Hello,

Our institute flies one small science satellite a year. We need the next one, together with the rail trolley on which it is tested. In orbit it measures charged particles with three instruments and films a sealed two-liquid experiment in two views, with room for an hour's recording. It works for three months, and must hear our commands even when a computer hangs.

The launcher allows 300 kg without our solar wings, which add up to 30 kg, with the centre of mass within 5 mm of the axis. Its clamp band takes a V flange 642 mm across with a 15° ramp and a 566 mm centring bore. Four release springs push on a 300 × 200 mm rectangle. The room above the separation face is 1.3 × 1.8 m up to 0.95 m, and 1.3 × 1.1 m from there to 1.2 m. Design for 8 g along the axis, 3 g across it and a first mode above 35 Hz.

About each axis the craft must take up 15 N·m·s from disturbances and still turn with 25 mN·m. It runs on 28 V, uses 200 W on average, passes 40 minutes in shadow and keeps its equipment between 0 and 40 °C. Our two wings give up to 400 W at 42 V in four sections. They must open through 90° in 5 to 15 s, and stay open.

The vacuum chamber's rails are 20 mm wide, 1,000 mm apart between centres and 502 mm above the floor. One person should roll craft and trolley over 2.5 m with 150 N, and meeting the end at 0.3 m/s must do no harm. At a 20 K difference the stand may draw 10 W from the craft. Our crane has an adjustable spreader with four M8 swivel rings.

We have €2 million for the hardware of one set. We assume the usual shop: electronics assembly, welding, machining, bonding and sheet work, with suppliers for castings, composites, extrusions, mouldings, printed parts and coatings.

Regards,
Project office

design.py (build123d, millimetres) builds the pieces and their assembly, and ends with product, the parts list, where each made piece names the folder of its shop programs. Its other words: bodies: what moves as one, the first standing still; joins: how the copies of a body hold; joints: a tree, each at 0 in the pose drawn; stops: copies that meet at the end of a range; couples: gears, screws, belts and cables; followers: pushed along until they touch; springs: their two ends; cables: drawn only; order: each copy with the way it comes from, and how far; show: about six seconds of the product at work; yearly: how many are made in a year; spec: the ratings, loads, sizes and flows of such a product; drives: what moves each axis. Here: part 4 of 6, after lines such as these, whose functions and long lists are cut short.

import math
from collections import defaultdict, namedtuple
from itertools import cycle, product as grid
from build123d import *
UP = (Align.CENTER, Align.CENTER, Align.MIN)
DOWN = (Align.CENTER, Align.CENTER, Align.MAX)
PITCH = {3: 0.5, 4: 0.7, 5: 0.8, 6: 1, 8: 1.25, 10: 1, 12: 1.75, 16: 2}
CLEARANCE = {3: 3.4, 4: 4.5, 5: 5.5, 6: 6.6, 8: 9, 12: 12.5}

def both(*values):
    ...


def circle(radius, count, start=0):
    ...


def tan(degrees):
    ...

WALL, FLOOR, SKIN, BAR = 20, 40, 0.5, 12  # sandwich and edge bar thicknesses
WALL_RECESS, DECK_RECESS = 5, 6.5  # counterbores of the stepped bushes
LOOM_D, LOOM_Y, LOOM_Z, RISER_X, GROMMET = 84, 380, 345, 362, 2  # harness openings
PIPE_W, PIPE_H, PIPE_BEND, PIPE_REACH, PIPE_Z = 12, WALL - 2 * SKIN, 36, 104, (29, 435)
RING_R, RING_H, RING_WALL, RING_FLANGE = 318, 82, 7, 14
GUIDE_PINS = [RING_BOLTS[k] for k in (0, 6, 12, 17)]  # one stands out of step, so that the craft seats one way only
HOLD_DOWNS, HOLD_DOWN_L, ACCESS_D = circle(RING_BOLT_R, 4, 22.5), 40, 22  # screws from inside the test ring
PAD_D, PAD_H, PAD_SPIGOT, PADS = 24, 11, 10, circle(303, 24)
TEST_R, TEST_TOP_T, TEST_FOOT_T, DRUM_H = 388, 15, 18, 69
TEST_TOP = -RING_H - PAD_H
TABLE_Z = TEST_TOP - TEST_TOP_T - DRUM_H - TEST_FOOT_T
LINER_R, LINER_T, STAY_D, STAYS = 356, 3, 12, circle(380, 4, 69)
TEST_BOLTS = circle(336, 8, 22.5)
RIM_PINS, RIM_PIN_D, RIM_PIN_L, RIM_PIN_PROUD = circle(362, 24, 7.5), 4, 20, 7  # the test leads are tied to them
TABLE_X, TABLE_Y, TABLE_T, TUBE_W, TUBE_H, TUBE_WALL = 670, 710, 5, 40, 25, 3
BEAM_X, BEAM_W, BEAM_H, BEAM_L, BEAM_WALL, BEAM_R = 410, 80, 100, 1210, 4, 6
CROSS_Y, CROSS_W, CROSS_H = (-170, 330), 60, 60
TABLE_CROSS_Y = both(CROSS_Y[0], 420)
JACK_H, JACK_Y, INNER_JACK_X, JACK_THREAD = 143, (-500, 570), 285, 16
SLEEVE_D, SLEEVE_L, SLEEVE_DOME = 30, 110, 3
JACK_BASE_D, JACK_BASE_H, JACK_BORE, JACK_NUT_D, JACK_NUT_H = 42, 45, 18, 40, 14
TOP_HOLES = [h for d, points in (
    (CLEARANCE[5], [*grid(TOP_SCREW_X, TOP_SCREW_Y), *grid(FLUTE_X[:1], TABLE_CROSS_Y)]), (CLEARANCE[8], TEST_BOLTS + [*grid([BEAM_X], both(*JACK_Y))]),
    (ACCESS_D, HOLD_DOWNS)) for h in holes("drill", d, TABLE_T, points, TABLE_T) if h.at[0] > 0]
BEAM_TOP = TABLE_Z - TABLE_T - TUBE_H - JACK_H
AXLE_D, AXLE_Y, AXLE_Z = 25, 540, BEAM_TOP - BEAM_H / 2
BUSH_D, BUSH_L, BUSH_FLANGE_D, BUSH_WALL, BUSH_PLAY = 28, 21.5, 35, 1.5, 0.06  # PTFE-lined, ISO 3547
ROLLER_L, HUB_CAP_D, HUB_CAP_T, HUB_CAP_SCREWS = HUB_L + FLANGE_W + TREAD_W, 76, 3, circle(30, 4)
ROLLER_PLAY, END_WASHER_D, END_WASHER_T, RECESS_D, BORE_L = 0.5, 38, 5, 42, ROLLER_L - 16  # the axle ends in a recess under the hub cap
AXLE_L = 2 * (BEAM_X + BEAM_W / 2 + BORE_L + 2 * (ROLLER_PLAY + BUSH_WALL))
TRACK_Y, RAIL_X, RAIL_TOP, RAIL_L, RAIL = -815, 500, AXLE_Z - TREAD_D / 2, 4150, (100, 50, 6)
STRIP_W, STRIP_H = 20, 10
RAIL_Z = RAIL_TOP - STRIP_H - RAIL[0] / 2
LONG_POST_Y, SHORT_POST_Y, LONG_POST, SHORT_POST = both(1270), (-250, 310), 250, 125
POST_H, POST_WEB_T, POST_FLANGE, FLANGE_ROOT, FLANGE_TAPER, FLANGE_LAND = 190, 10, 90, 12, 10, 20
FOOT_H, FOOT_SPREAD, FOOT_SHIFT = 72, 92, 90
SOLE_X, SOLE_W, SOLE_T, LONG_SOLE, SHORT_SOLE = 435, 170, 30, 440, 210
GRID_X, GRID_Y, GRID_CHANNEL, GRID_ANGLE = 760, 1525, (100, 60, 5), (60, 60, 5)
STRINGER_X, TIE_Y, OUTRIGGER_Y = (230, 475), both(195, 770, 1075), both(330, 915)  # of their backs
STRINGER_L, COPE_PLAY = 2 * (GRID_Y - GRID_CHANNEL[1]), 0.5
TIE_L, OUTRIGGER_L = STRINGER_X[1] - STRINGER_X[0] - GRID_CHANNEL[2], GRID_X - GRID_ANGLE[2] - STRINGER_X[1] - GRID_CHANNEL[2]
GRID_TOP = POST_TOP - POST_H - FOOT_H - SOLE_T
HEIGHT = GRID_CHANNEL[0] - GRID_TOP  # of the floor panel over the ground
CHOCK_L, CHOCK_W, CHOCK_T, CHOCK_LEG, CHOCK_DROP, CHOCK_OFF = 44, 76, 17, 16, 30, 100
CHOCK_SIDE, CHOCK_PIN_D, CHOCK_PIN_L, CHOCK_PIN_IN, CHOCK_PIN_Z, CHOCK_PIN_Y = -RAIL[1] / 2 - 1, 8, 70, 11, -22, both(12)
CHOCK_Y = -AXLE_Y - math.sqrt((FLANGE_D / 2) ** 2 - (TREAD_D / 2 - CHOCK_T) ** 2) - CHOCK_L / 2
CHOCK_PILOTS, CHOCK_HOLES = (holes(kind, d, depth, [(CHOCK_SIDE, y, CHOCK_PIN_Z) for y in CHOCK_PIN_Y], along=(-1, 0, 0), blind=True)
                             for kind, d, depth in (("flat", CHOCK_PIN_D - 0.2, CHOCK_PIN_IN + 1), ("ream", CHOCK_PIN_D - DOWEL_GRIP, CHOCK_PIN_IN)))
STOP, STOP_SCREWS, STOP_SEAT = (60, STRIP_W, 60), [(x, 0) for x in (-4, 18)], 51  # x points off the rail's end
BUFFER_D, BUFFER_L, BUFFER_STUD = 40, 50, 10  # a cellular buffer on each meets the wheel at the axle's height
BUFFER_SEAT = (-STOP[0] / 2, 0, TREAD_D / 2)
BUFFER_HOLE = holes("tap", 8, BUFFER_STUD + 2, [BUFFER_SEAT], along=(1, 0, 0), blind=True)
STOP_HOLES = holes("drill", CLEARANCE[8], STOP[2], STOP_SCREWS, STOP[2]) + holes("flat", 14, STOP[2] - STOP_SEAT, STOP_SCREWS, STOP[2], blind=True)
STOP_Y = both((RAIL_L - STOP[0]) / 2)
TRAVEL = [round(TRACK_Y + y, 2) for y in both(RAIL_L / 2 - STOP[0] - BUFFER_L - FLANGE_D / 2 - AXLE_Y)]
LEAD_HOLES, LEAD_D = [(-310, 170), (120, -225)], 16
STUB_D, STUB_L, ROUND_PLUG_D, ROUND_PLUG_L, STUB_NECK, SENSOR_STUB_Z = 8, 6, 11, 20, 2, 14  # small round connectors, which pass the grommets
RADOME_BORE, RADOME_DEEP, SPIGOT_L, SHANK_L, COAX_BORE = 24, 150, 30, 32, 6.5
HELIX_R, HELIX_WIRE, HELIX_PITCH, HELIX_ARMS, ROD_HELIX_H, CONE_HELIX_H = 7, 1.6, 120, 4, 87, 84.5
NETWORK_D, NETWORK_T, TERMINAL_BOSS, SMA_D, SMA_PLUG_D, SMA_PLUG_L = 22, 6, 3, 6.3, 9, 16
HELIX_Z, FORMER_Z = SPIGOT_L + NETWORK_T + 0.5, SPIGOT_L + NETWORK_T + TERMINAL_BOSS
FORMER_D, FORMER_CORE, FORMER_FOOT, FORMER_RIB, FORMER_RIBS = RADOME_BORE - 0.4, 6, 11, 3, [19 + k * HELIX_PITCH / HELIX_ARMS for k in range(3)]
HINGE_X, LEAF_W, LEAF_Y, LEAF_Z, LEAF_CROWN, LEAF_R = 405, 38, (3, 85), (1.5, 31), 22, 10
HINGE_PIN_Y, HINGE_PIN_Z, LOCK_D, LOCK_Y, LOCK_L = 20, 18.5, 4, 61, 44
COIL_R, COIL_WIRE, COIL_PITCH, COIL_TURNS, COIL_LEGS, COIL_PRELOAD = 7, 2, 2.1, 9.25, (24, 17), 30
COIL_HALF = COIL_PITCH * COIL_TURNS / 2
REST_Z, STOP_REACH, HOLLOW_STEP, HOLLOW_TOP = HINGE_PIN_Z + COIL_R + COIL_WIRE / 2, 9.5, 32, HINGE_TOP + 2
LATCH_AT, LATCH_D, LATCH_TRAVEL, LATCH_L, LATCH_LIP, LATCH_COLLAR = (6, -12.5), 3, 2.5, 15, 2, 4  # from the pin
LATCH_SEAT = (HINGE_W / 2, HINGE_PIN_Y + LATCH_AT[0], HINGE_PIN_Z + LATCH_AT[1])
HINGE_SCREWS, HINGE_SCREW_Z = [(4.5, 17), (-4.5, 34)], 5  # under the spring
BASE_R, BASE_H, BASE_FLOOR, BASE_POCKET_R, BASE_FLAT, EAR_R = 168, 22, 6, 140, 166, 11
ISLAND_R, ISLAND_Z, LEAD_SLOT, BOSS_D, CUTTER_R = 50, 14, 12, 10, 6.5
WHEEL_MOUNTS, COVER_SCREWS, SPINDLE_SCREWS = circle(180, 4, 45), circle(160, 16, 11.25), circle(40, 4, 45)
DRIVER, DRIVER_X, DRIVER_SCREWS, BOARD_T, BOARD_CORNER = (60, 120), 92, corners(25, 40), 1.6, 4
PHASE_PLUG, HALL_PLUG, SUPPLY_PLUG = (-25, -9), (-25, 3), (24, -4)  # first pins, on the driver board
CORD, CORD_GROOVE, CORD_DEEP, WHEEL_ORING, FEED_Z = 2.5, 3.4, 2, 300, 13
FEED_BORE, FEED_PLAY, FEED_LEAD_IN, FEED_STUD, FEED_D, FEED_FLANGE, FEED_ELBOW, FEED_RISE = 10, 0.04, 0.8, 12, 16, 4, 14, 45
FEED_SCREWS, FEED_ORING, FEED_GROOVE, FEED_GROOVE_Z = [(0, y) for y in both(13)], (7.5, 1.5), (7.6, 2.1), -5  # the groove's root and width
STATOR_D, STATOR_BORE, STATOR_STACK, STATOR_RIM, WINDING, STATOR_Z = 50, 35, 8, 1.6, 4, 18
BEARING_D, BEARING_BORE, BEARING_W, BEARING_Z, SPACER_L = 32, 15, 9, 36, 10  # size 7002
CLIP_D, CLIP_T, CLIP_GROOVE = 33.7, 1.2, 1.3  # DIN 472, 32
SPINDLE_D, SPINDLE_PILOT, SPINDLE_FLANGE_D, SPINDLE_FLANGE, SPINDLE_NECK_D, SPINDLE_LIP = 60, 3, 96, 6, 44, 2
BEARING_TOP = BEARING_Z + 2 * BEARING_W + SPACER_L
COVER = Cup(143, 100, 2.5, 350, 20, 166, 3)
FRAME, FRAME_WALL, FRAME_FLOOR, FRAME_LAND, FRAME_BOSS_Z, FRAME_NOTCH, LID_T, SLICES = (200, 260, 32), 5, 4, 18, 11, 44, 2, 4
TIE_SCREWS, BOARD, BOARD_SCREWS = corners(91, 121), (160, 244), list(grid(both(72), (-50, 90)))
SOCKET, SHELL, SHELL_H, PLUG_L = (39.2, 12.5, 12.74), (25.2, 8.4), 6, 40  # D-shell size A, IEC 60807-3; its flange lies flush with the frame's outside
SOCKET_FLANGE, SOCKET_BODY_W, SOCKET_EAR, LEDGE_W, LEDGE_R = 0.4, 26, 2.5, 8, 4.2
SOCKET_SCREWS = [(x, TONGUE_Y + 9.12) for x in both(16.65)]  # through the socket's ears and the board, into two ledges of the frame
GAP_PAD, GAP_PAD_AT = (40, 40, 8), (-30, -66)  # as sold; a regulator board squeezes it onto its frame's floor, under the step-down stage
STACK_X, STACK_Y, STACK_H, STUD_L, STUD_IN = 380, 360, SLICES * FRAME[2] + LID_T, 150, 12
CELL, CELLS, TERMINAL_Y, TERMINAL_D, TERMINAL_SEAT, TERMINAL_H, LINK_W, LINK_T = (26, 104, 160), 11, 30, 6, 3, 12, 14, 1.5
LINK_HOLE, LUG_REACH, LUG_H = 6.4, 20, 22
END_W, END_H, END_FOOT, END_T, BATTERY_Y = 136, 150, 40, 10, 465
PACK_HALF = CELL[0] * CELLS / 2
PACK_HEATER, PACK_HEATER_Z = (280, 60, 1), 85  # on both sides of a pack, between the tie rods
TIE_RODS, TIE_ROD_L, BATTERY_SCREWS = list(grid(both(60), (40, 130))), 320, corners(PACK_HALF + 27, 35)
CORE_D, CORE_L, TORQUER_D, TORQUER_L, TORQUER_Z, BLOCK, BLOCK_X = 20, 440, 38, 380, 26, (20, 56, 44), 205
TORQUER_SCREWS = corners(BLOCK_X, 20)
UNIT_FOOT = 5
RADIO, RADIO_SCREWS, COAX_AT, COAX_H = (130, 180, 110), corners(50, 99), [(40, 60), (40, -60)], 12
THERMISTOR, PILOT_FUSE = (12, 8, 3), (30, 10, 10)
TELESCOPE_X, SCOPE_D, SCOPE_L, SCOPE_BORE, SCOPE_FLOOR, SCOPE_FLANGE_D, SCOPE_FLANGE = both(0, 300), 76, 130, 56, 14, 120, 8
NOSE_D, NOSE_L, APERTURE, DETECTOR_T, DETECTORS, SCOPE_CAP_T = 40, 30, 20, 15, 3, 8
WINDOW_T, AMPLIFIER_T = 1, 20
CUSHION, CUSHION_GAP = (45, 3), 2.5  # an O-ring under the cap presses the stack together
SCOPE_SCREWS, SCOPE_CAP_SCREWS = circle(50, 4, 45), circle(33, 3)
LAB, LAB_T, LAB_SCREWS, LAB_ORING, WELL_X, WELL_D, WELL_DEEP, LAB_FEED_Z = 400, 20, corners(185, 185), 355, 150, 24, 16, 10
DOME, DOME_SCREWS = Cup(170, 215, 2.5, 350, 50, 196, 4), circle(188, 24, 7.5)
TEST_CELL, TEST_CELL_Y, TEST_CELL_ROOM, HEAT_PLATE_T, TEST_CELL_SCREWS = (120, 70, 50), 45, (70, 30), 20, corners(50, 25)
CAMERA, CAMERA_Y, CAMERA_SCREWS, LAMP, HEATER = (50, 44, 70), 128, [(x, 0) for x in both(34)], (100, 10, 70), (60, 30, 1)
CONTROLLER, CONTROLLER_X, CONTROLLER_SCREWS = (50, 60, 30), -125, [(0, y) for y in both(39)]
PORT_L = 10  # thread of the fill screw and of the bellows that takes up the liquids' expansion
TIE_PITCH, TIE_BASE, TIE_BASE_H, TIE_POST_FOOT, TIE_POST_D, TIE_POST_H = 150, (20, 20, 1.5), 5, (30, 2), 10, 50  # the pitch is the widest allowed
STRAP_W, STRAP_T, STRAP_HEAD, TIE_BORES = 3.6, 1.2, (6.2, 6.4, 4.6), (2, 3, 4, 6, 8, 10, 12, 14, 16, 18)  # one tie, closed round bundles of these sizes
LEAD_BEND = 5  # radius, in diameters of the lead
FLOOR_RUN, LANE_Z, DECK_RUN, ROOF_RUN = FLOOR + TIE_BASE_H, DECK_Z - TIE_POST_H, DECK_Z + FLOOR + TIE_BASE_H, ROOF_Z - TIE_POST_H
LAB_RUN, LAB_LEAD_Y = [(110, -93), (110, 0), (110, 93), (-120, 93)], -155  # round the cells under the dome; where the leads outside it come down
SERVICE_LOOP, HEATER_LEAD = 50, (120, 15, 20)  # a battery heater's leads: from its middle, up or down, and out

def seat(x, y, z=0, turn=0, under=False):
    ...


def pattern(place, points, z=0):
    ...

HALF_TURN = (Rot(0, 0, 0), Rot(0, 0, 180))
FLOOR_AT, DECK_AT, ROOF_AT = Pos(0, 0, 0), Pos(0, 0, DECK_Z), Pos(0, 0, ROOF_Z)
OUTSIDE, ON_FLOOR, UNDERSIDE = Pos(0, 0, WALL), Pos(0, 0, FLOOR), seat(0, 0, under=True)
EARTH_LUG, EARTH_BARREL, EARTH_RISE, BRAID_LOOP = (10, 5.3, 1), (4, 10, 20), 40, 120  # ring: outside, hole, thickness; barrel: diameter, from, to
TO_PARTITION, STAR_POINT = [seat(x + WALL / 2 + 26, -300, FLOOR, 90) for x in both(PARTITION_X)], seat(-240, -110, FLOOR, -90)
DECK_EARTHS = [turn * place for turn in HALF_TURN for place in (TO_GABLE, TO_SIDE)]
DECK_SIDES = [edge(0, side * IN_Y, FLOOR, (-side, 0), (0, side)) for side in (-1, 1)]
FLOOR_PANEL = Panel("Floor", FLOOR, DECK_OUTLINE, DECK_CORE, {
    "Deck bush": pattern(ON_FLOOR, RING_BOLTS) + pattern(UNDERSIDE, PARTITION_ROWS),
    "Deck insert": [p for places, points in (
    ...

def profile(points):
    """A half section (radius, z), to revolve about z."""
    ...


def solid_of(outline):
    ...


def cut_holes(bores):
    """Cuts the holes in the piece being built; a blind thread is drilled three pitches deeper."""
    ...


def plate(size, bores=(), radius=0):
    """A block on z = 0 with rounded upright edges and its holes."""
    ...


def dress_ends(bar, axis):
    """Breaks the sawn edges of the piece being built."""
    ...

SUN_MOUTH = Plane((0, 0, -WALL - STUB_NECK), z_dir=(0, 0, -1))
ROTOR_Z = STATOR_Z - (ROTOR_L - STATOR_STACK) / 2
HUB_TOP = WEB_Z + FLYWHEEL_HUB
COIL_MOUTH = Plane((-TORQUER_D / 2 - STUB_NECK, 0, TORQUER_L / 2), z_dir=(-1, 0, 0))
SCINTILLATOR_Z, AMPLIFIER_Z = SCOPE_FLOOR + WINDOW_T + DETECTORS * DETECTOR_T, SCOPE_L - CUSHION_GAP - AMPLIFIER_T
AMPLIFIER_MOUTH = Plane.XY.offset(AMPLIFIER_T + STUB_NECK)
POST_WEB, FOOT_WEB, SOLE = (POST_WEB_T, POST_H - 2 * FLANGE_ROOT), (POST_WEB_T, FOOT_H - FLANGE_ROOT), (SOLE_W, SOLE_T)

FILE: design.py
def tapered_flange(length):
    with BuildPart() as flange:
        with BuildSketch(Plane.YZ):
            tip = FLANGE_ROOT - (POST_FLANGE - FLANGE_LAND) / 2 * tan(FLANGE_TAPER)
            Polygon((0, 0), (POST_FLANGE / 2, 0), (POST_FLANGE / 2, tip), (FLANGE_LAND / 2, FLANGE_ROOT), (0, FLANGE_ROOT), align=None)
            mirror(about=Plane.YZ)
        extrude(amount=length / 2, both=True)
    return flange.part


def make_long_flange():
    return tapered_flange(LONG_POST)


def make_short_flange():
    return tapered_flange(SHORT_POST)


def make_long_post_web():
    return plate((LONG_POST, *POST_WEB))


def make_short_post_web():
    return plate((SHORT_POST, *POST_WEB))


def make_long_foot_web():
    return plate((LONG_POST, *FOOT_WEB))


def make_short_foot_web():
    return plate((SHORT_POST, *FOOT_WEB))


def sole_plate(length):
    with BuildPart() as bar:
        Box(length, *SOLE, align=UP)
        dress_ends(bar, Axis.X)
    return bar.part


def make_long_sole():
    return sole_plate(LONG_SOLE)


def make_short_sole():
    return sole_plate(SHORT_SOLE)


def make_stop_block():
    return plate(STOP, STOP_HOLES + BUFFER_HOLE)


def make_buffer():
    with BuildPart() as buffer:
        Cylinder(BUFFER_D / 2, BUFFER_L, align=UP)
        chamfer(buffer.edges().sort_by(Axis.Z)[-1], 2)
        Cylinder(BUFFER_HOLE[0].d / 2, BUFFER_STUD, align=DOWN)
    return buffer.part


def make_chock():
    with BuildPart() as chock:
        with BuildSketch(Plane.XZ):
            with Locations((CHOCK_SIDE - CHOCK_LEG, CHOCK_T)):
                Rectangle(CHOCK_W, CHOCK_T, align=(Align.MIN, Align.MAX))
                Rectangle(CHOCK_LEG, CHOCK_T + CHOCK_DROP, align=(Align.MIN, Align.MAX))
        extrude(amount=CHOCK_L / 2, both=True)
        cut_holes(CHOCK_PILOTS + CHOCK_HOLES)
    return chock.part


# ---- Standard parts
CAP_HEAD = {3: (5.5, 2.5), 4: (7, 3), 5: (8.5, 4), 6: (10, 5), 8: (13, 6)}  # ISO 4762: head, key
NUT = {5: (8, 4.7), 6: (10, 5.2), 12: (18, 6)}  # across flats, height


def make_screw(d, length):
    head, key = CAP_HEAD[d]
    with BuildPart() as screw:
        Cylinder(head / 2, d, align=UP)
        Cylinder(d / 2, length, align=DOWN)
        with BuildSketch(Plane.XY.offset(d)):
            RegularPolygon(key / 2, 6, major_radius=False)
        extrude(amount=-d / 2, mode=Mode.SUBTRACT)
    return screw.part


def make_radiator_screw():
    with BuildPart() as screw:
        revolve(profile([(0, -29), (2, -29), (2, 0), (8.5, 0), (8.5, 1), (4, 1), (4, 3), (3, 4), (0, 4)]), Axis.Z)
        with BuildSketch(Plane.XY.offset(4)):
            RegularPolygon(1.5, 6, major_radius=False)
        extrude(amount=-2, mode=Mode.SUBTRACT)
    return screw.part


def make_nut(d):
    with BuildPart() as nut:
        with BuildSketch():
            RegularPolygon(NUT[d][0] / 2, 6, major_radius=False)
            Circle(d / 2, mode=Mode.SUBTRACT)
        extrude(amount=NUT[d][1])
    return nut.part


def make_rod(length):
    with BuildPart() as rod:
        Cylinder(2.5, length, align=DOWN)
    return rod.part


def make_dowel(d, length):
    return solid_of([(0.4 * d, 0), (d / 2, d / 10), (d / 2, length - d / 10), (0.4 * d, length)])


# ---- Where each copy goes, in the order in which it is fitted
# Screws and nuts are set with thread locker, but for those of the stop blocks, the levelling sleeves and the hold-downs
# Units, and the radiators on the edge bars, are bedded on thermal filler
WORLD = Pos(0, 0, HEIGHT)
PLACES, BODIES = defaultdict(list), defaultdict(list, rails=[])
JOINS, JOINTS, STOPS, COUPLES, FOLLOWERS, SPRINGS, DRIVES, CABLES = ([] for _ in range(8))
GROMMETS = {(LOOM_D, WALL): "Wall grommet", (LOOM_D, FLOOR): "Deck grommet", (LEAD_D, WALL): "Wall lead grommet", (LEAD_D, FLOOR): "Floor lead grommet"}
FROM_BELOW, ALONG_X, ALONG_Y, UPRIGHT = (0, 0, -1), Rot(0, 90, 0), Rot(0, 0, 90), Rot(0, -90, 0)


def point(place, *local):
    return (place * Pos(*local)).position


def heading(place, *local):
    return point(place, *local) - place.position


def numbers(vector):
    return [round(v, 4) + 0.0 for v in vector]

class Bench:
    """A sub-assembly in its own frame, with the steps that build it."""

    def __init__(self, name, frame=Pos(), body="satellite"):
        self.name, self.frame, self.body, self.steps = name, frame, body, []

    def copy(self, piece, place, body=None):
        PLACES[piece].append(WORLD * self.frame * place)
        BODIES[body or self.body].append(name := f"{piece}-{len(PLACES[piece])}")
        return name

    def step(self, names, way, travel):
        self.steps.append({"put": names, "from": numbers(way), "travel": travel} if self.steps else {"put": names})

    def put(self, piece, *places, way=(0, 0, 1), travel=60, body=None, **joins):
        """Fits copies, each from `way` in its own frame, and joins them as the further words say."""
        names, ways = [], defaultdict(list)
        for place in places or [Pos()]:
            names.append(self.copy(piece, place, body))
            ways[tuple(numbers(heading(self.frame * place, *way)))].append(names[-1])
        for direction, together in ways.items():
            self.step(together, direction, travel)
        JOINS.extend([name, other, how] for how, others in joins.items() for name in names for other in others)
        return names

    def screw(self, d, length, places, sunk=0):
        return self.put(f"Screw M{d}x{length}", *[p * Pos(0, 0, -sunk) for p in places], travel=length + sunk + 5)

    def screw_from_below(self, piece, points, z, drop, bodies=None):
        """Screws that are carried in under the table, and then raised."""
        names = [self.copy(piece, seat(*p, z, under=True), bodies and bodies[k]) for k, p in enumerate(points)]
        self.steps.append({"put": names, "path": [[0, 0, -drop], [0, 2 * TABLE_Y, 0]]})

    def tying(self):
        """A step at which the harness is tied down; gives its list of ties."""
        self.steps.append({"put": [], "in_place": "tied"})
        return self.steps[-1]["put"]

    def mount(self, other, way=(0, 0, 1), travel=300):
        first = not self.steps
        self.steps.append({"group": other.name, "steps": other.steps})
        self.steps.append({"put": ["@" + other.name], **({} if first else {"from": numbers(heading(other.frame, *way).normalized()), "travel": travel})})


def joint(name, kind, on, place, axis=(0, 0, 1), **words):
    JOINTS.append({"name": name, "type": kind, "on": on, "moves": name, "at": numbers((WORLD * place).position), "axis": numbers(heading(place, *axis)), **words})


def cable(points, d, finish="white plastic", radius=None, body="satellite"):
    """A cable through these corners, which it rounds."""
    points = [Vector(p) + WORLD.position for p in points]
    through = [(points[0], points[1] - points[0])]
    for a, b, c in zip(points, points[1:], points[2:]):
        turn = (b - a).get_angle(c - b)
        room = min((b - a).length * (0.95 if a is points[0] else 0.49), (c - b).length * (0.95 if c is points[-1] else 0.49))
        cut = min((radius or LEAD_BEND * d) * tan(turn / 2), room)
        if turn > 1:
            through += [(b - (b - a).normalized() * cut, b - a), (b + (c - b).normalized() * cut, c - b)]
    through.append((points[-1], points[-1] - points[-2]))
    CABLES.append({"d": d, "finish": finish, "through": [[body, numbers(p), numbers(way.normalized())] for p, way in through]})


def lead(place, *heights):
    return [point(place, 0, 0, z) for z in heights]


class Outlet:
    """The back of a plug: it gives each lead a spot and a straight stub of its own."""

    def __init__(self, place, stub):
        self.place, self.stub, self.spots = place, stub, iter(grid((0, -5, 5), (3, -3)))

    def lead(self):
        x, y = next(self.spots)
        return lead(self.place * Pos(x, y), 0, self.stub - y)


class Footing:
    """A face that carries the harness. Its mounts are set by a template and bonded with epoxy on cleaned, primed spots, as the bench's next step."""

    def __init__(self, bench, piece, hosts, out):
        self.piece, self.hosts, self.out, self.mounts = piece, hosts, Vector(out), []
        self.height = {"Tie base": TIE_BASE_H, "Tie post": TIE_POST_H}[piece]
        bench.step(self.mounts, self.out, 15)

    def tie(self, at, along, bore):
        place = Location(Plane(at, x_dir=along, z_dir=self.out))
        host = min(self.hosts, key=lambda name: (place_of(name).position - (WORLD * place).position).length)
        self.mounts.append(satellite.copy(self.piece, place * Pos(0, 0, -self.height)))
        strap = satellite.copy(f"Cable tie {bore}", place)
        JOINS.extend([[self.mounts[-1], host, "glue"], [strap, self.mounts[-1], "tie"]])
        return strap


def place_of(name):
    piece, _, number = name.rpartition("-")
    return PLACES[piece][int(number) - 1]


def bundle(diameters):
    """The smallest bore that takes these leads side by side, and the spot of each in it."""
    for bore in TIE_BORES:
        spots = []
        for d in diameters:
            gaps = [(spot, (d + other) / 2) for spot, other in zip(spots, diameters)]
            tried = circle((bore - d) / 2, 36, -90) + [(u + x, v + y) for (u, v), gap in gaps for x, y in circle(gap, 36)]
            free = [p for p in tried if math.hypot(*p) < (bore - d) / 2 + 0.01 and all(math.dist(p, spot) > gap - 0.01 for spot, gap in gaps)]
            if not free:
                break
            spots.append(free[0])
        else:
            return bore, spots


Route = namedtuple("Route", "start nodes end d finish radius")


class Harness:
    """Straight runs that meet end to end. Its leads lie along them in bundles, laced every 50 mm; the lacing is left out"""

    def __init__(self):
        self.runs, self.neighbours, self.wires = {}, defaultdict(list), []

    def run(self, footing, ties, *nodes):
        """Tied to the mounts on `footing` at the step `ties`; without them, a short hop or a loop of slack."""
        for a, b in zip(nodes, nodes[1:]):
            self.runs[a, b] = footing, ties
            self.neighbours[a].append(b)
            self.neighbours[b].append(a)

    def hop(self, *nodes):
        self.run(None, None, *nodes)

    def wire(self, a, b, d=4, finish="white plastic", radius=None):
        """From plug a to plug b, by the shortest way between the nodes nearest to them."""
        a, b = ([Vector(p) for p in (end.lead() if isinstance(end, Outlet) else end)] for end in (a, b))
        first, last = (min(self.neighbours, key=lambda node: math.dist(node, tuple(end[-1]))) for end in (a, b))
        ways = [(0, [first])]
        while ways[0][1][-1] != last:
            length, nodes = ways.pop(0)
            ways = sorted(ways + [(length + math.dist(nodes[-1], node), nodes + [node]) for node in self.neighbours[nodes[-1]] if node not in nodes])
        self.wires.append(Route(a, ways[0][1], b[::-1], d, finish, radius))

    def lay(self):
        """Spaces the ties evenly along each run, and draws each lead through its spot in them."""
        wires, shifts = sorted(self.wires, key=lambda wire: -wire.d), {}
        for (a, b), (footing, ties) in self.runs.items():
            inside = [k for k, wire in enumerate(wires) if {a, b} in map(set, zip(wire.nodes, wire.nodes[1:]))]
            (bore, spots), along = bundle([wires[k].d for k in inside]), Vector(b) - Vector(a)
            out = footing.out if footing else Plane(a, z_dir=along).y_dir
            for k, (u, v) in zip(inside, spots):
                shifts[k, a, b] = shifts[k, b, a] = out.cross(along.normalized()) * u + out * (v + (bore / 2 if footing else 0))
            count = math.ceil(along.length / TIE_PITCH) if footing else 0
            for k in range(count):
                ties.append(footing.tie(Vector(a) + along * ((k + 0.5) / count), along, bore))
        for k, wire in enumerate(wires):
            legs = [(Vector(a) + shifts[k, a, b], Vector(b) + shifts[k, a, b]) for a, b in zip(wire.nodes, wire.nodes[1:])]
            cable(wire.start + stop_short(legs, 3 * wire.d) + wire.end, wire.d, wire.finish, wire.radius)


def stop_short(legs, room):
    """The ends of a lead's straight legs, each drawn back to leave room for the bend into the next."""
    ends = []
    for k, (a, b) in enumerate(legs):
        along, before, after = (b - a).normalized(), legs[k - 1][1] if k else a, legs[k + 1][0] if k + 1 < len(legs) else b
        ends += [a + along * ((before - a).dot(along) + room), b + along * ((after - b).dot(along) - room)]
    return ends


def lay_up(panel, frame, name):
    """Bonds a sandwich: film adhesive runs out to the edge under both skins, and foaming adhesive splices the bars and spools to the core."""
    bench = Bench(name, frame)
    bench.inner = bench.put(f"{panel.name} skin")
    honeycomb = bench.put(f"{panel.name} core", Pos(0, 0, SKIN), glue=bench.inner)
    bars = []
    for piece, places in panel.bars.items():
        for place in places:
            bar = bench.put(piece, place, way=heading(Location((0, 0, 0), place.orientation).inverse(), 0, 0, -1 if "cleat" in piece else 1), glue=bench.inner)
            bars += [] if "cleat" in piece else bar
    buried = [bench.copy(piece, place) for piece, places in panel.fittings.items() for place in places]
    bench.step(buried[:], heading(frame, 0, 0, 1), 60)
    JOINS.extend([*bench.inner, name, "glue"] for name in buried)
    if panel.pipes:
        buried += bench.put(panel.pipes.piece, *[Pos(0, 0, panel.thick - SKIN - PIPE_H) * p for p in panel.pipes.seats], glue=bars[:len(DECK_SIDES)])
    bench.outer = bench.put(f"{panel.name} skin", Pos(0, 0, panel.thick - SKIN), glue=honeycomb)
    JOINS.extend([layer, name, "glue"] for layer in honeycomb + bench.outer for name in buried + bars)
    for x, y, d in panel.openings:
        if (d, panel.thick) in GROMMETS:
            bench.put(GROMMETS[d, panel.thick], Pos(x, y), glue=honeycomb)
    return bench


def fit_lugs(bench, *places):
    """Gives the start of each lug's braid."""
    bench.put("Earth lug", *places, travel=10)
    bench.screw(5, 10, [place * Pos(0, 0, EARTH_LUG[2]) for place in places])
    return [lug_lead(bench.frame * place, BRAID_LOOP) for place in places]


def lug_lead(place, length):
    return [point(place, EARTH_BARREL[2] + x, 0, (EARTH_BARREL[0] + EARTH_LUG[2]) / 2) for x in (0, length)]


def braid(a, b):
    """Its loop lets the second lug be screwed down while the panel still stands off."""
    cable(a + b[::-1], 3, "tin")


def close(panel, bench, bush="Stepped bush"):
    """Puts a wall on the satellite and draws it to the edge bars."""
    satellite.mount(bench)
    satellite.screw(4, 25, [bench.frame * p for p in panel.fittings[bush]], WALL_RECESS)


def fit_plug(bench, place, socket, stub=40):
    bench.put("Plug", place, travel=12, press=socket)  # held by its contacts and by two jackscrews of its own
    return Outlet(bench.frame * place * Pos(0, 0, PLUG_L), stub)


def fit_round_plug(bench, place, mouth, unit, stub=20, path=None):
    place *= mouth.location
    plug = bench.put("Round plug", place, travel=STUB_L + 4, press=unit)
    if path:
        bench.steps[-1] = {"put": plug, "path": path}
    return lead(bench.frame * place, ROUND_PLUG_L, ROUND_PLUG_L + stub)


def service_loop(end, frame, length, rise):
    """Slack between a plug and the lead's last tie, so that it is plugged while its panel still stands off."""
    return end + [end[-1] + heading(frame, length, y, 0) for y in (0, rise)]


def fit_sun_sensor(wall, at):
    place = Pos(*at, WALL)
    end = fit_round_plug(wall, place, SUN_MOUTH, wall.put("Sun sensor", place, glue=wall.outer))
    return service_loop(end, wall.frame, SERVICE_LOOP, DECK_RUN - at[1])


def fit_feedthrough(bench, x, z, stub):
    """Screwed to the open base with its leads loose; their crimped contacts are then clicked into the plugs' housings."""
    place = Location(Plane((x, 0, z), x_dir=(0, 0, 1), z_dir=(1, 0, 0)))
    socket = Bench(bench.name + " socket", bench.frame * place)
    socket.put("Feedthrough")
    socket.put("Feedthrough seal", Pos(0, 0, FEED_GROOVE_Z), way=FROM_BELOW, travel=FEED_STUD)
    bench.mount(socket, travel=FEED_STUD + 5)
    bench.screw(3, 10, pattern(place, FEED_SCREWS, FEED_FLANGE))
    return [point(bench.frame * place, FEED_RISE + s, 0, FEED_ELBOW) for s in (0, stub)]


def fit_wheel(parent, place, name, stub=60):
    """Balanced, then closed in a vacuum chamber. It holds no gas: the O-rings only keep air and dust out until launch, the bearings' oil
    is made for vacuum, and motor and board are cooled through their seats"""
    frame, rotor = parent.frame * place, f"{name} wheel"
    wheel, spindle, shaft = Bench(rotor + " unit", frame), Bench(name + " spindle", frame), Bench(name + " shaft", frame, rotor)
    axle = shaft.put("Wheel shaft")
    magnets = shaft.put("Motor rotor", Pos(0, 0, ROTOR_Z), way=FROM_BELOW, glue=axle)
    housing = spindle.put("Spindle housing")
    for z in (BEARING_TOP - BEARING_W, BEARING_Z):
        rings = [spindle.copy("Bearing outer ring", Pos(0, 0, z)), spindle.copy("Bearing inner ring", Pos(0, 0, z), rotor)]
        spindle.step(rings, heading(frame, *FROM_BELOW), 70)
        JOINS.append([rings[0], *housing, "glue"])
        if z > BEARING_Z:
            spindle.put("Outer spacer", Pos(0, 0, z - SPACER_L), way=FROM_BELOW)
            spindle.put("Inner spacer", Pos(0, 0, z - SPACER_L), way=FROM_BELOW, body=rotor)
    spindle.put("Circlip", Pos(0, 0, BEARING_Z - CLIP_T), way=FROM_BELOW, snap=housing)
    spindle.mount(shaft, FROM_BELOW, 110)
    stator = spindle.put("Motor stator", Pos(0, 0, STATOR_Z), way=FROM_BELOW, glue=housing)
    wheel.put("Wheel base")
    end = fit_feedthrough(wheel, BASE_FLAT, FEED_Z, stub)
    wheel.put("Driver board", Pos(DRIVER_X, 0, ISLAND_Z))
    wheel.screw(3, 8, pattern(Pos(DRIVER_X, 0, ISLAND_Z + BOARD_T), DRIVER_SCREWS))
    wheel.mount(spindle, travel=40)
    wheel.screw(4, 12, pattern(Pos(0, 0, ISLAND_Z + SPINDLE_FLANGE), SPINDLE_SCREWS))
    wheel.put("Inner spacer", Pos(0, 0, BEARING_TOP), body=rotor)
    wheel.put("Key", way=(1, 0, 0), travel=15, body=rotor, press=axle)
    wheel.put("Flywheel", body=rotor)
    wheel.put("Thin nut M12", Pos(0, 0, HUB_TOP), travel=15, body=rotor)
    wheel.put("Wheel seal", Pos(0, 0, BASE_H - CORD_DEEP + CORD / 2), travel=100)
    wheel.put("Wheel cover", Pos(0, 0, BASE_H), travel=100)
    wheel.screw(4, 12, pattern(Pos(0, 0, BASE_H + COVER.wall), COVER_SCREWS))
    parent.mount(wheel, travel=400)
    parent.screw(5, 30, pattern(place, WHEEL_MOUNTS, BASE_H))
    joint(rotor, "hinge", "satellite", frame * Pos(0, 0, BEARING_Z))
    DRIVES.append({"joint": rotor, "by": stator + magnets, "rated": 0.03, "peak": 0.1, "speed": 18000, "brake": False})
    over = lambda x, y: [(DRIVER_X + x, y, 36), (DRIVER_X + x, y, ISLAND_Z + BOARD_T)]
    pins = [(PHASE_PLUG[0], PHASE_PLUG[1] + 2.5 * k) for k in range(3)] + [HALL_PLUG]
    for y, pin in zip(both(1.2, 3.6), pins):  # three phases and the Hall sensors' lead
        way = [(21, y, STATOR_Z - WINDING - 1.2), (21, y, 7.5), (ISLAND_R + 4, y, 7.5), (ISLAND_R + 4, y, 36), *over(*pin)]
        cable([point(frame, *p) for p in way], 1.4, "red plastic")
    way = [(BASE_FLAT - FEED_STUD, 0, FEED_Z), (BASE_POCKET_R - 4, 0, FEED_Z), (BASE_POCKET_R - 4, 0, 36), *over(SUPPLY_PLUG[0], 0)]
    cable([point(frame, *p) for p in way], 3)
    return end


def fit_stack(place, name, board):
    """The studs go in first, and guide the frames down one by one."""
    ends = []
    satellite.put("Stack stud", *pattern(place, TIE_SCREWS, STUD_L - STUD_IN), travel=STUD_L + 5)
    for k in range(SLICES):
        tray = Bench(f"{name} {k + 1}", place * Pos(0, 0, k * FRAME[2]))
        mouth = Location(Plane((0, -FRAME[1] / 2, FRAME_BOSS_Z + BOARD_T + SOCKET[1] / 2), x_dir=(1, 0, 0), z_dir=(0, -1, 0)))
        frame = tray.put("Frame")
        if board == "Regulator board":
            tray.put("Gap pad", Pos(*GAP_PAD_AT, FRAME_FLOOR), glue=frame)
        card = tray.put(board, Pos(0, 0, FRAME_BOSS_Z))
        socket = tray.put("Socket", mouth, way=(0, 1, 0), solder=card)
        tray.screw(3, 8, pattern(Pos(), BOARD_SCREWS, FRAME_BOSS_Z + BOARD_T))
        tray.screw(3, 10, pattern(Pos(), SOCKET_SCREWS, FRAME_BOSS_Z + BOARD_T + SOCKET_EAR))
        satellite.mount(tray, travel=400)
        ends.append(fit_plug(satellite, tray.frame * mouth, socket, 30 + 12 * (SLICES - 1 - k)))
    for lower, upper in zip(ends, ends[1:]):  # the bus and each board's own supply wires go on from plug to plug
        cable(lead(lower.place * Pos(5, 3), 0, 18) + lead(upper.place * Pos(5, -3), 18, 0), 4)
    satellite.put("Stack lid", place * Pos(0, 0, SLICES * FRAME[2]))
    satellite.put("Nut M5", *pattern(place, TIE_SCREWS, STACK_H), travel=15)
    return ends


def fit_battery(place, name):
    """The tie rods clamp the cells between the ends; peeled shims that set the pack's length are left out"""
    pack, middles, top = Bench(name, place), [(k + 0.5) * CELL[0] - PACK_HALF for k in range(CELLS)], CELL[2] + TERMINAL_SEAT
    pack.put("Battery end", Pos(-PACK_HALF, 0, 0) * HALF_TURN[1])
    cells = [cell for k, x in enumerate(middles) for cell in pack.put("Cell", Pos(x, 0, 0) * HALF_TURN[k % 2], travel=180)]
    pack.put("Thermistor", Pos(0, 0, CELL[2]), glue=[cells[CELLS // 2]])
    last = pack.put("Battery end", Pos(PACK_HALF, 0, 0), travel=180)
    pack.put("Tie rod", *[Pos(TIE_ROD_L / 2, y, z) * ALONG_X for y, z in TIE_RODS], travel=TIE_ROD_L + 10)
    pack.put("Nut M5", *[turn * Pos(PACK_HALF + END_T, y, z) * ALONG_X for turn in HALF_TURN for y, z in TIE_RODS], travel=12)
    heaters = [turn * Pos(0, CELL[1] / 2, PACK_HEATER_Z) * Rot(-90, 0, 0) for turn in HALF_TURN]
    pack.put("Battery heater", *heaters, travel=20, glue=cells)
    pack.put("Cell link", *[Pos(x + CELL[0] / 2, TERMINAL_Y * (-1) ** k, top) for k, x in enumerate(middles[:-1])], travel=15)
    poles = [turn * Pos(middles[-1], TERMINAL_Y, top) for turn in HALF_TURN[::-1]]
    for piece, pole in zip(("Ring lug", "Battery fuse"), poles):
        pack.put(piece, pole, travel=15)
    pack.put("Nut M6", *pattern(Pos(0, 0, top + LINK_T), grid(middles, both(TERMINAL_Y))), travel=15)
    satellite.mount(pack, travel=400)
    satellite.screw(5, 20, pattern(place, BATTERY_SCREWS, END_T))
    (x, apart, out), link = HEATER_LEAD, Harness()
    near, far, feed = (lead(place * Pos(x, 0, z) * heaters[k], PACK_HEATER[2], out) for k, z in ((0, apart), (1, apart), (1, -apart)))
    link.run(Footing(pack, "Tie base", last, heading(place, 1, 0, 0)), pack.tying(),
             *[tuple(point(place, PACK_HALF + END_T + TIE_BASE_H, y, PACK_HEATER_Z + apart)) for y in both(CELL[1] / 2)])
    link.wire(*[[*end, end[-1] + heading(place, PACK_HALF + END_T + TIE_BASE_H - x, 0, 0)] for end in (near, far)], 2)
    link.lay()
    return ([lead(place * pole * Pos(LUG_REACH, 0), LUG_H, LUG_H + 20) for pole in poles]
            + [Footing(pack, "Tie base", cells, (0, 0, 1)), lead(place * Pos(0, 0, CELL[2]), THERMISTOR[2], 50), feed])


def fit_unit(piece, place, size, screws, posts=COAX_AT):
    unit = satellite.put(piece, place, travel=400)
    satellite.screw(5, 16, pattern(place, screws, UNIT_FOOT))
    plug = fit_plug(satellite, place * Pos(0, 0, size[2]), unit)
    return plug, [lead(place * Pos(*post, size[2]), COAX_H, 50) for post in posts]


def fit_torquer(parent, place, name):
    rod = Bench(name, parent.frame * place)
    iron = rod.put("Torquer core", Pos(-CORE_L / 2, 0, TORQUER_Z) * ALONG_X)
    winding = Pos(-TORQUER_L / 2, 0, TORQUER_Z) * ALONG_X
    coil = rod.put("Torquer coil", winding, travel=CORE_L, glue=iron)
    rod.put("Torquer block", *[turn * Pos(BLOCK_X, 0, 0) for turn in HALF_TURN], way=(1, 0, 0), glue=iron)
    parent.mount(rod)
    parent.screw(5, 55, pattern(place, TORQUER_SCREWS, BLOCK[2]))
    return fit_round_plug(parent, place * winding, COIL_MOUTH, coil)


def fit_telescope(parent, place, name):
    scope = Bench(name, parent.frame * place)
    scope.put("Telescope body")
    scope.put("Foil window", Pos(0, 0, SCOPE_FLOOR), travel=SCOPE_L)
    for k in range(DETECTORS):
        scope.put("Silicon detector", Pos(0, 0, SCOPE_FLOOR + WINDOW_T + k * DETECTOR_T), travel=SCOPE_L)
    scope.put("Scintillator", Pos(0, 0, SCINTILLATOR_Z), travel=SCOPE_L)
    amplifier = scope.put("Pulse amplifier", Pos(0, 0, AMPLIFIER_Z), travel=SCOPE_L)
    scope.put("Cushion ring", Pos(0, 0, SCOPE_L - CUSHION_GAP / 2), travel=15)
    scope.put("Telescope cap", Pos(0, 0, SCOPE_L))
    scope.screw(4, 16, pattern(Pos(0, 0, SCOPE_L + SCOPE_CAP_T), SCOPE_CAP_SCREWS))
    parent.mount(scope, travel=60)
    parent.screw(5, 20, pattern(place, SCOPE_SCREWS, SCOPE_FLANGE))
    return fit_round_plug(parent, place * Pos(0, 0, AMPLIFIER_Z), AMPLIFIER_MOUTH, amplifier, 15)


def fit_experiment(place):
    """The controller reads both plates of each cell, and holds the upper one a set difference above the lower"""
    lab = Bench("fluid experiment", place)
    base, top = lab.put("Experiment base"), LAB_T + 2 * HEAT_PLATE_T + TEST_CELL[2]
    end = fit_feedthrough(lab, LAB / 2, LAB_FEED_Z, 40)
    lab.put("Light panel", Pos(0, 0, LAB_T), glue=base)
    over, controlled = top + 15, []
    for turn, side in zip(HALF_TURN, (1, -1)):
        column = turn * Pos(0, TEST_CELL_Y, LAB_T)
        lid, groove = column * seat(0, 0, top - LAB_T, under=True), Pos(0, 0, HEAT_PLATE_T - CORD_DEEP + CORD / 2)
        cold = lab.put("Heat plate", column, travel=80)
        lab.put("Cell seal", column * groove)
        lab.put("Test cell", column * Pos(0, 0, HEAT_PLATE_T))
        lab.put("Cell seal", lid * groove, way=FROM_BELOW)
        hot = lab.put("Heat plate", lid, way=FROM_BELOW)
        lab.screw(5, 100, pattern(column, TEST_CELL_SCREWS, top - LAB_T))
        for piece, port in zip(("Bellows", "Fill screw"), HALF_TURN):
            lab.put(piece, column * port * Pos(TEST_CELL[0] / 2, 0, HEAT_PLATE_T + TEST_CELL[2] / 2) * ALONG_X, travel=PORT_L + 5)
        lab.put("Foil heater", column * Pos(0, 0, top - LAB_T), glue=hot)
        controlled.append(lead(column, top - LAB_T + HEATER[2]))
        for block, z, stub in ((cold, LAB_T + HEAT_PLATE_T / 2, 22), (hot, top - HEAT_PLATE_T / 2, 12)):
            sensor = Pos(-TEST_CELL[0] / 2, side * (TEST_CELL_Y + 25), z) * UPRIGHT
            lab.put("Thermistor", sensor, travel=10, glue=block)
            controlled.append(lead(sensor, THERMISTOR[2], stub))
        lab.put("Camera", turn * Pos(0, CAMERA_Y, LAB_T), travel=110)
        lab.screw(5, 16, pattern(turn * Pos(0, CAMERA_Y, LAB_T + UNIT_FOOT), CAMERA_SCREWS))
    controller = lab.put("Heater controller", Pos(CONTROLLER_X, 0, LAB_T), travel=110)
    lab.screw(5, 16, pattern(Pos(CONTROLLER_X, 0, LAB_T + UNIT_FOOT), CONTROLLER_SCREWS))
    plug = fit_plug(lab, Pos(CONTROLLER_X, 0, LAB_T + CONTROLLER[2]), controller, over - LAB_T - CONTROLLER[2] - PLUG_L)
    wiring = Harness()
    wiring.run(Footing(lab, "Tie base", base, (0, 0, 1)), lab.tying(), *[tuple(point(place, *p, LAB_T + TIE_BASE_H)) for p in LAB_RUN])
    lab.put("Experiment seal", Pos(0, 0, LAB_T - CORD_DEEP + CORD / 2), travel=120)
    lab.put("Experiment dome", Pos(0, 0, LAB_T), travel=120)
    lab.screw(4, 12, pattern(Pos(0, 0, LAB_T + DOME.wall), DOME_SCREWS))
    satellite.mount(lab)
    satellite.screw(5, 30, pattern(place, LAB_SCREWS, LAB_T))
    well = lambda y: [point(place, *p) for p in ((LAB / 2 - FEED_STUD, y, LAB_FEED_Z), (WELL_X, y, LAB_FEED_Z), (WELL_X, y, 2 * LAB_T))]
    for u, y in zip(both(2.4), both(CAMERA_Y)):
        wiring.wire(well(u), lead(place * Pos(0, y), LAB_T + CAMERA[2], over), 1.4)
    wiring.wire(well(0.8), lead(plug.place * Pos(5, 0), 0, plug.stub), 1.4)
    wiring.lay()
    cable(well(-0.8) + lead(place * Pos((LAMP[0] - LAMP[1]) / 2, 0), top, LAB_T + LAMP[2]), 1.4)
    for way in controlled:
        cable([point(place, *p) for p in (*way, (way[-1].X, way[-1].Y, over))] + plug.lead()[::-1], 1.4)
    return end


def fit_antenna(wall, at, radome_piece, helix_piece, meter_piece, meter_z):
    """The arms are wound in through the notches, soldered and tuned in the open; the radome goes on last."""
    place = Pos(*at, WALL)
    antenna = Bench(wall.name + " antenna", wall.frame * place)
    base = antenna.put("Antenna base")
    feed = antenna.put("Antenna feed", Pos(0, 0, SPIGOT_L), travel=80, glue=base)
    former = antenna.put("Helix former", Pos(0, 0, FORMER_Z), glue=feed)
    lag = (FORMER_Z + FORMER_RIBS[0] - HELIX_Z) / HELIX_PITCH
    antenna.put(helix_piece, *[seat(0, 0, HELIX_Z, 360 * (k / HELIX_ARMS - lag)) for k in range(HELIX_ARMS)], travel=HELIX_PITCH, solder=feed, glue=former)
    antenna.steps[-1].update(lead=HELIX_PITCH, at=numbers((WORLD * antenna.frame).position))
    sleeve = antenna.put(radome_piece, travel=RADOME_DEEP, glue=base)
    wall.mount(antenna, travel=SHANK_L + 20)
    wall.put("Thin nut M12", seat(*at, turn=0, under=True), travel=30)
    jack = seat(*at, WALL - SHANK_L - STUB_NECK, under=True)
    wall.put("Coax plug", jack, travel=STUB_L + 4, press=feed)
    SADDLES.append((meter_piece, antenna.frame * Pos(0, 0, meter_z), sleeve))
    return lead(wall.frame * jack, SMA_PLUG_L, SMA_PLUG_L + 11)


def fit_blanket(piece, size, place, skin, **way):
    cover = satellite.put(piece, place, glue=skin, **way)
    satellite.put("Earth tab", *pattern(place, size.tabs), glue=skin + cover, **way)
    return cover

def fit_hinge(place, number, outward):
    """The latch's sprung pin rides on the hood's cheek, and drops into its hole as the hood meets the stop."""
    leaf, lock, latch = f"wing root {number}", f"lock pin {number}", f"latch {number}"
    hinge, axis, socket = Bench(f"hinge {number}", place), place * Pos(0, HINGE_PIN_Y, HINGE_PIN_Z), Pos(*LATCH_SEAT) * ALONG_X
    fixed = hinge.put("Fixed leaf")
    plunger = [hinge.copy("Latch pin", socket, latch), hinge.copy("Latch body", socket)]
    hinge.step(plunger, heading(place, 1, 0, 0), LATCH_L + 5)
    satellite.mount(hinge, travel=40)
    satellite.screw(4, 35, pattern(place, HINGE_SCREWS, REST_Z), REST_Z - HINGE_SCREW_Z)
    spring = satellite.put("Hinge spring", axis, travel=40)
    turning = satellite.put("Turning leaf", place, travel=40, body=leaf)
    damper = [satellite.copy("Damper case", axis * ALONG_X, leaf), satellite.copy("Damper rotor", axis * ALONG_X)]
    satellite.step(damper, heading(place, -1, 0, 0), LEAF_W + 5)
    JOINS.extend([part, cheek, "press"] for part, cheek in zip(damper, turning + fixed))
    keeper = place * Pos(outward * LEAF_W / 2, LOCK_Y, HINGE_PIN_Z) * Rot(0, outward * 90, 0)
    satellite.put("Lock pin", keeper, travel=LOCK_L + 5, body=lock)
    joint(lock, "slide", "satellite", keeper, range=[0, LOCK_L + 5], loose=True)
    joint(leaf, "hinge", "satellite", axis, (1, 0, 0), range=[0, 90], after={lock: LOCK_L + 5})
    joint(latch, "slide", "satellite", place * socket, range=[0, LATCH_TRAVEL])
    STOPS.extend({"joint": leaf, "at": at, "between": turning + fixed} for at in (0, 90))
    STOPS.append({"joint": latch, "at": LATCH_TRAVEL, "between": plunger})
    FOLLOWERS.append({"joint": latch, "between": plunger[:1] + turning, "toward": 1})
    SPRINGS.append({"copy": spring[0], "from": ["satellite", numbers(point(WORLD * axis, COIL_HALF, -COIL_R, -COIL_LEGS[1]))],
                    "to": [leaf, numbers(point(WORLD * axis, -COIL_HALF, COIL_LEGS[0], COIL_R))]})


def fit_post(place, size, shift, bearers):
    """Two tees on a sole plate, and the post on the outer one, which stands `shift` further along; gives the post's top flange."""
    sole = rails.put(f"{size} sole", place * seat(SOLE_X - RAIL_X, 0, turn=90), weld=bearers)
    for kind, x, y in ((size, -FOOT_SPREAD, 0), ("Short", 0, shift)):
        web = rails.put(f"{kind} foot web", place * seat(x, y, SOLE_T, 90), weld=sole)
        tee = rails.put(f"{kind} flange", place * seat(x, y, SOLE_T + FOOT_H, 90, under=True), way=FROM_BELOW, weld=web)
    place *= seat(0, 0, SOLE_T + FOOT_H, 90)
    web = rails.put(f"{size} post web", place * Pos(0, 0, FLANGE_ROOT), weld=rails.put(f"{size} flange", place, weld=tee))
    return rails.put(f"{size} flange", place * seat(0, 0, POST_H, under=True), way=FROM_BELOW, weld=web)


# Base frame, MIG-welded from the middle outward; the flanges of its cross members point to the middle
rails, TRACK, GRID_Z = Bench("rails", body="rails"), Pos(0, TRACK_Y), GRID_TOP - GRID_CHANNEL[0] / 2
HALVES = [TRACK * turn for turn in HALF_TURN[::-1]]


def across(x, y, z, flipped=False):
    return Location(Plane((x, y, z), x_dir=(0, -y, 0), z_dir=(0, 0, -1 if flipped else 1)))


lengthwise = rails.put("Stringer", *[half * Pos(STRINGER_X[0], 0, GRID_Z) for half in HALVES])
rails.put("Middle tie", *[TRACK * across(0, y, GRID_Z) for y in TIE_Y], travel=110, weld=lengthwise)
outer_stringers = []
for half, inner in zip(HALVES, lengthwise):
    ties = [rails.put("Side tie", half * across(STRINGER_X[1] - TIE_L / 2, y, GRID_Z, y > 0), way=(0, -1, 0), travel=70, weld=[inner])[0] for y in TIE_Y]
    outer = rails.put("Stringer", half * Pos(STRINGER_X[1], 0, GRID_Z), way=(1, 0, 0), weld=ties)
    outriggers = [rails.put("Outrigger", half * across(GRID_X - GRID_ANGLE[2] - OUTRIGGER_L / 2, y, GRID_TOP, True), way=(0, -math.copysign(1, y), 0),
                            travel=70, weld=outer)[0] for y in OUTRIGGER_Y]
    lengthwise += outer + rails.put("Edge angle", half * seat(GRID_X, 0, GRID_TOP, 180, under=True), way=(-1, 0, 0), travel=70, weld=outriggers)
    outer_stringers.append(outer)
rails.put("End member", *[half * seat(0, STRINGER_L / 2, GRID_Z, 90) for half in HALVES], way=(1, 0, 0), weld=lengthwise)

# Posts and rails
strips, buffers = [], []
for half, outer in zip(HALVES, outer_stringers):
    heads = []
    for size, places, shift in (("Long", LONG_POST_Y, FOOT_SHIFT), ("Short", SHORT_POST_Y, 0)):
        for y in places:
            heads += fit_post(half * Pos(RAIL_X, y, GRID_TOP), size, math.copysign(shift, y), outer)
    channel = rails.put("Rail", half * Pos(RAIL_X - RAIL[1] / 2, 0, RAIL_Z), weld=heads)
    strips += rails.put("Running strip", half * seat(RAIL_X, 0, RAIL_TOP - STRIP_H / 2, 90), weld=channel)
for x, y in grid(both(RAIL_X), STOP_Y):
    place = TRACK * seat(x, y, RAIL_TOP, math.copysign(90, y))
    rails.put("Stop block", place)
    rails.screw(8, 60, pattern(place, STOP_SCREWS, STOP[2]), STOP[2] - STOP_SEAT)
    buffers += rails.put("Buffer", place * Pos(*BUFFER_SEAT) * UPRIGHT, travel=BUFFER_STUD + 5)

# Trolley and table, TIG-welded
trolley, table = Bench("trolley", body="trolley"), Bench("table", Pos(0, 0, TABLE_Z - TABLE_T - TUBE_H / 2), "trolley")
JACKS, INNER_JACKS = list(grid(both(BEAM_X), JACK_Y)), list(grid(both(INNER_JACK_X), CROSS_Y[:1]))
beams = trolley.put("Side beam", *[Pos(x, 0, AXLE_Z) * ALONG_Y for x in both(BEAM_X)])
front_beam, _ = trolley.put("Cross beam", *[Pos(0, y, BEAM_TOP - CROSS_H / 2) for y in CROSS_Y], travel=110, weld=beams)
trolley.put("Jack base", *pattern(Pos(), INNER_JACKS, BEAM_TOP), weld=[front_beam])
trolley.put("Axle", *[Pos(0, y, AXLE_Z) for y in both(AXLE_Y)], way=(1, 0, 0), travel=AXLE_L, weld=beams)
for x, beam in zip(both(BEAM_X), beams):
    trolley.put("Post stud", *[Pos(x, y, BEAM_TOP) for y in JACK_Y], weld=[beam])
trolley.put("Post sleeve", *pattern(Pos(), JACKS, BEAM_TOP + JACK_H - SLEEVE_L))
bearers = table.put("Table rail", *[Pos(x, 0) * ALONG_Y for x in both(BEAM_X)])
crosses = table.put("Table cross", *[Pos(0, y) for y in TABLE_CROSS_Y], weld=bearers)
ends = table.put("Table end", *[Pos(0, y) for y in both(TABLE_Y - TUBE_W / 2)], weld=bearers)
table.put("Table side", *[Pos(x, 0) * ALONG_Y for x in both(TABLE_X - TUBE_W / 2)], weld=ends)
table.put("Jack stud", *[seat(*p, -TUBE_H / 2, under=True) for p in INNER_JACKS], weld=[crosses[TABLE_CROSS_Y.index(CROSS_Y[0])]])
table.put("Jack nut", *pattern(Pos(), INNER_JACKS, JACK_BASE_H - JACK_H - TUBE_H / 2), way=FROM_BELOW)
trolley.mount(table, travel=60)
trolley.screw(8, 20, pattern(table.frame, JACKS, TUBE_H / 2), TUBE_H - TUBE_WALL)
for turn in HALF_TURN:
    trolley.put("Table top", turn * Pos(0, 0, TABLE_Z - TABLE_T))
    trolley.screw(5, 10, pattern(turn, [h.at[:2] for h in TOP_HOLES if h.d == CLEARANCE[5]], TABLE_Z))
joint("chock", "slide", "rails", Pos(-RAIL_X, CHOCK_Y, RAIL_TOP + CHOCK_PIN_Z), (-1, 0, 0), range=[0, CHOCK_OFF], loose=True)
joint("trolley", "slide", "rails", Pos(0, 0, RAIL_TOP), (0, 1, 0), range=TRAVEL, lifts_off=True, after={"chock": CHOCK_OFF})
rollers = []
for number, (side, y) in enumerate(grid((-1, 1), both(AXLE_Y)), 1):
    hub = Pos(side * (BEAM_X + BEAM_W / 2 + ROLLER_PLAY + BUSH_WALL), y, AXLE_Z) * Rot(0, side * 90, 0)
    roller = Bench(f"rail wheel {number}", hub, f"rail wheel {number}")
    rollers += roller.put("Rail wheel")
    roller.put("Wheel bush", UNDERSIDE, Pos(0, 0, BORE_L), travel=BUSH_L + 5, press=rollers[-1:])
    trolley.mount(roller, travel=ROLLER_L + 10)
    axle_end = hub * Pos(0, 0, BORE_L + BUSH_WALL + ROLLER_PLAY)
    trolley.put("End washer", axle_end)
    trolley.screw(8, 20, [axle_end * Pos(0, 0, END_WASHER_T)])
    trolley.put("Hub cap", hub * Pos(0, 0, ROLLER_L), body=roller.body)
    trolley.put("Screw M5x10", *pattern(hub, HUB_CAP_SCREWS, ROLLER_L + HUB_CAP_T), travel=15, body=roller.body)
    joint(roller.body, "hinge", "trolley", hub * Pos(0, 0, BORE_L / 2))
    COUPLES.append({"follows": roller.body, "drive": "trolley", "between": [rollers[-1], strips[side > 0]], "friction": True})
STOPS += [{"joint": "trolley", "at": at, "between": [roller, buffer]} for at, roller, buffer in zip(cycle(TRAVEL), rollers, buffers)]

# Test ring. Four screws hold the craft down on it, and a crane takes the craft off
HOLDERS = [f"hold-down {k}" for k in range(1, len(HOLD_DOWNS) + 1)]
UNSCREWED, LIFTED = round(360 * (RING_FLANGE + 2) / PITCH[8]), 150
joint("satellite", "slide", "trolley", Pos(0, 0, -RING_H), range=[0, 160], comes_out=True, lifts_off=True, after=dict.fromkeys(HOLDERS, UNSCREWED))
for name, at in zip(HOLDERS, HOLD_DOWNS):  # their threads are the craft's; once out, they are laid aside and don't rise with it
    joint(name, "screw", "satellite", seat(*at, TEST_TOP - TEST_TOP_T, under=True), pitch=PITCH[8], range=[0, UNSCREWED], comes_out=True)
test_ring = Bench("test ring", Pos(0, 0, TABLE_Z), "trolley")
foot = test_ring.put("Test ring foot")
drums = [name for piece in ("Drum liner", "Slotted drum") for name in test_ring.put(piece, Pos(0, 0, TEST_FOOT_T), travel=DRUM_H + 10, weld=foot)]
drums += test_ring.put("Drum stay", *pattern(Pos(0, 0, TEST_FOOT_T), STAYS), travel=DRUM_H + 10, weld=foot)
top = test_ring.put("Test ring top", Pos(0, 0, TEST_FOOT_T + DRUM_H), weld=drums)
# The pads are turned to one height within 0.03; their shoulders seat dry on the faced top, and only their spigots are bonded
test_ring.put("Insulating pad", *pattern(Pos(0, 0, TEST_TOP - TABLE_Z), PADS), travel=20, glue=top)
test_ring.put("Bored pad", *pattern(Pos(0, 0, TEST_TOP - TABLE_Z), HOLD_DOWNS), travel=20, glue=top)
test_ring.put("Guide pin", *pattern(Pos(0, 0, TEST_TOP - TABLE_Z - TEST_TOP_T), GUIDE_PINS), press=top)
test_ring.put("Rim pin", *pattern(Pos(0, 0, TEST_TOP - TABLE_Z + RIM_PIN_PROUD - RIM_PIN_L), RIM_PINS), press=top)
trolley.mount(test_ring)
trolley.screw_from_below("Screw M8x20", TEST_BOLTS, TABLE_Z - TABLE_T, 60)
rails.mount(trolley, travel=100)
chock = Bench("chock", Pos(-RAIL_X, CHOCK_Y, RAIL_TOP), "chock")
chock.put("Chock pin", *[Pos(CHOCK_SIDE - CHOCK_PIN_IN, y, CHOCK_PIN_Z) * ALONG_X for y in CHOCK_PIN_Y], press=chock.put("Chock"))
rails.mount(chock, (-1, 0, 0), CHOCK_OFF)

# Floor, ring and partitions
satellite, SADDLES = Bench("satellite"), []
floor = lay_up(FLOOR_PANEL, FLOOR_AT, "floor")
satellite.mount(floor)
floor_earths, partition_earths, _ = (fit_lugs(satellite, *places) for places in (DECK_EARTHS, TO_PARTITION, [STAR_POINT]))
ring, switches = Bench("adapter ring"), []
ring.put("Adapter ring")
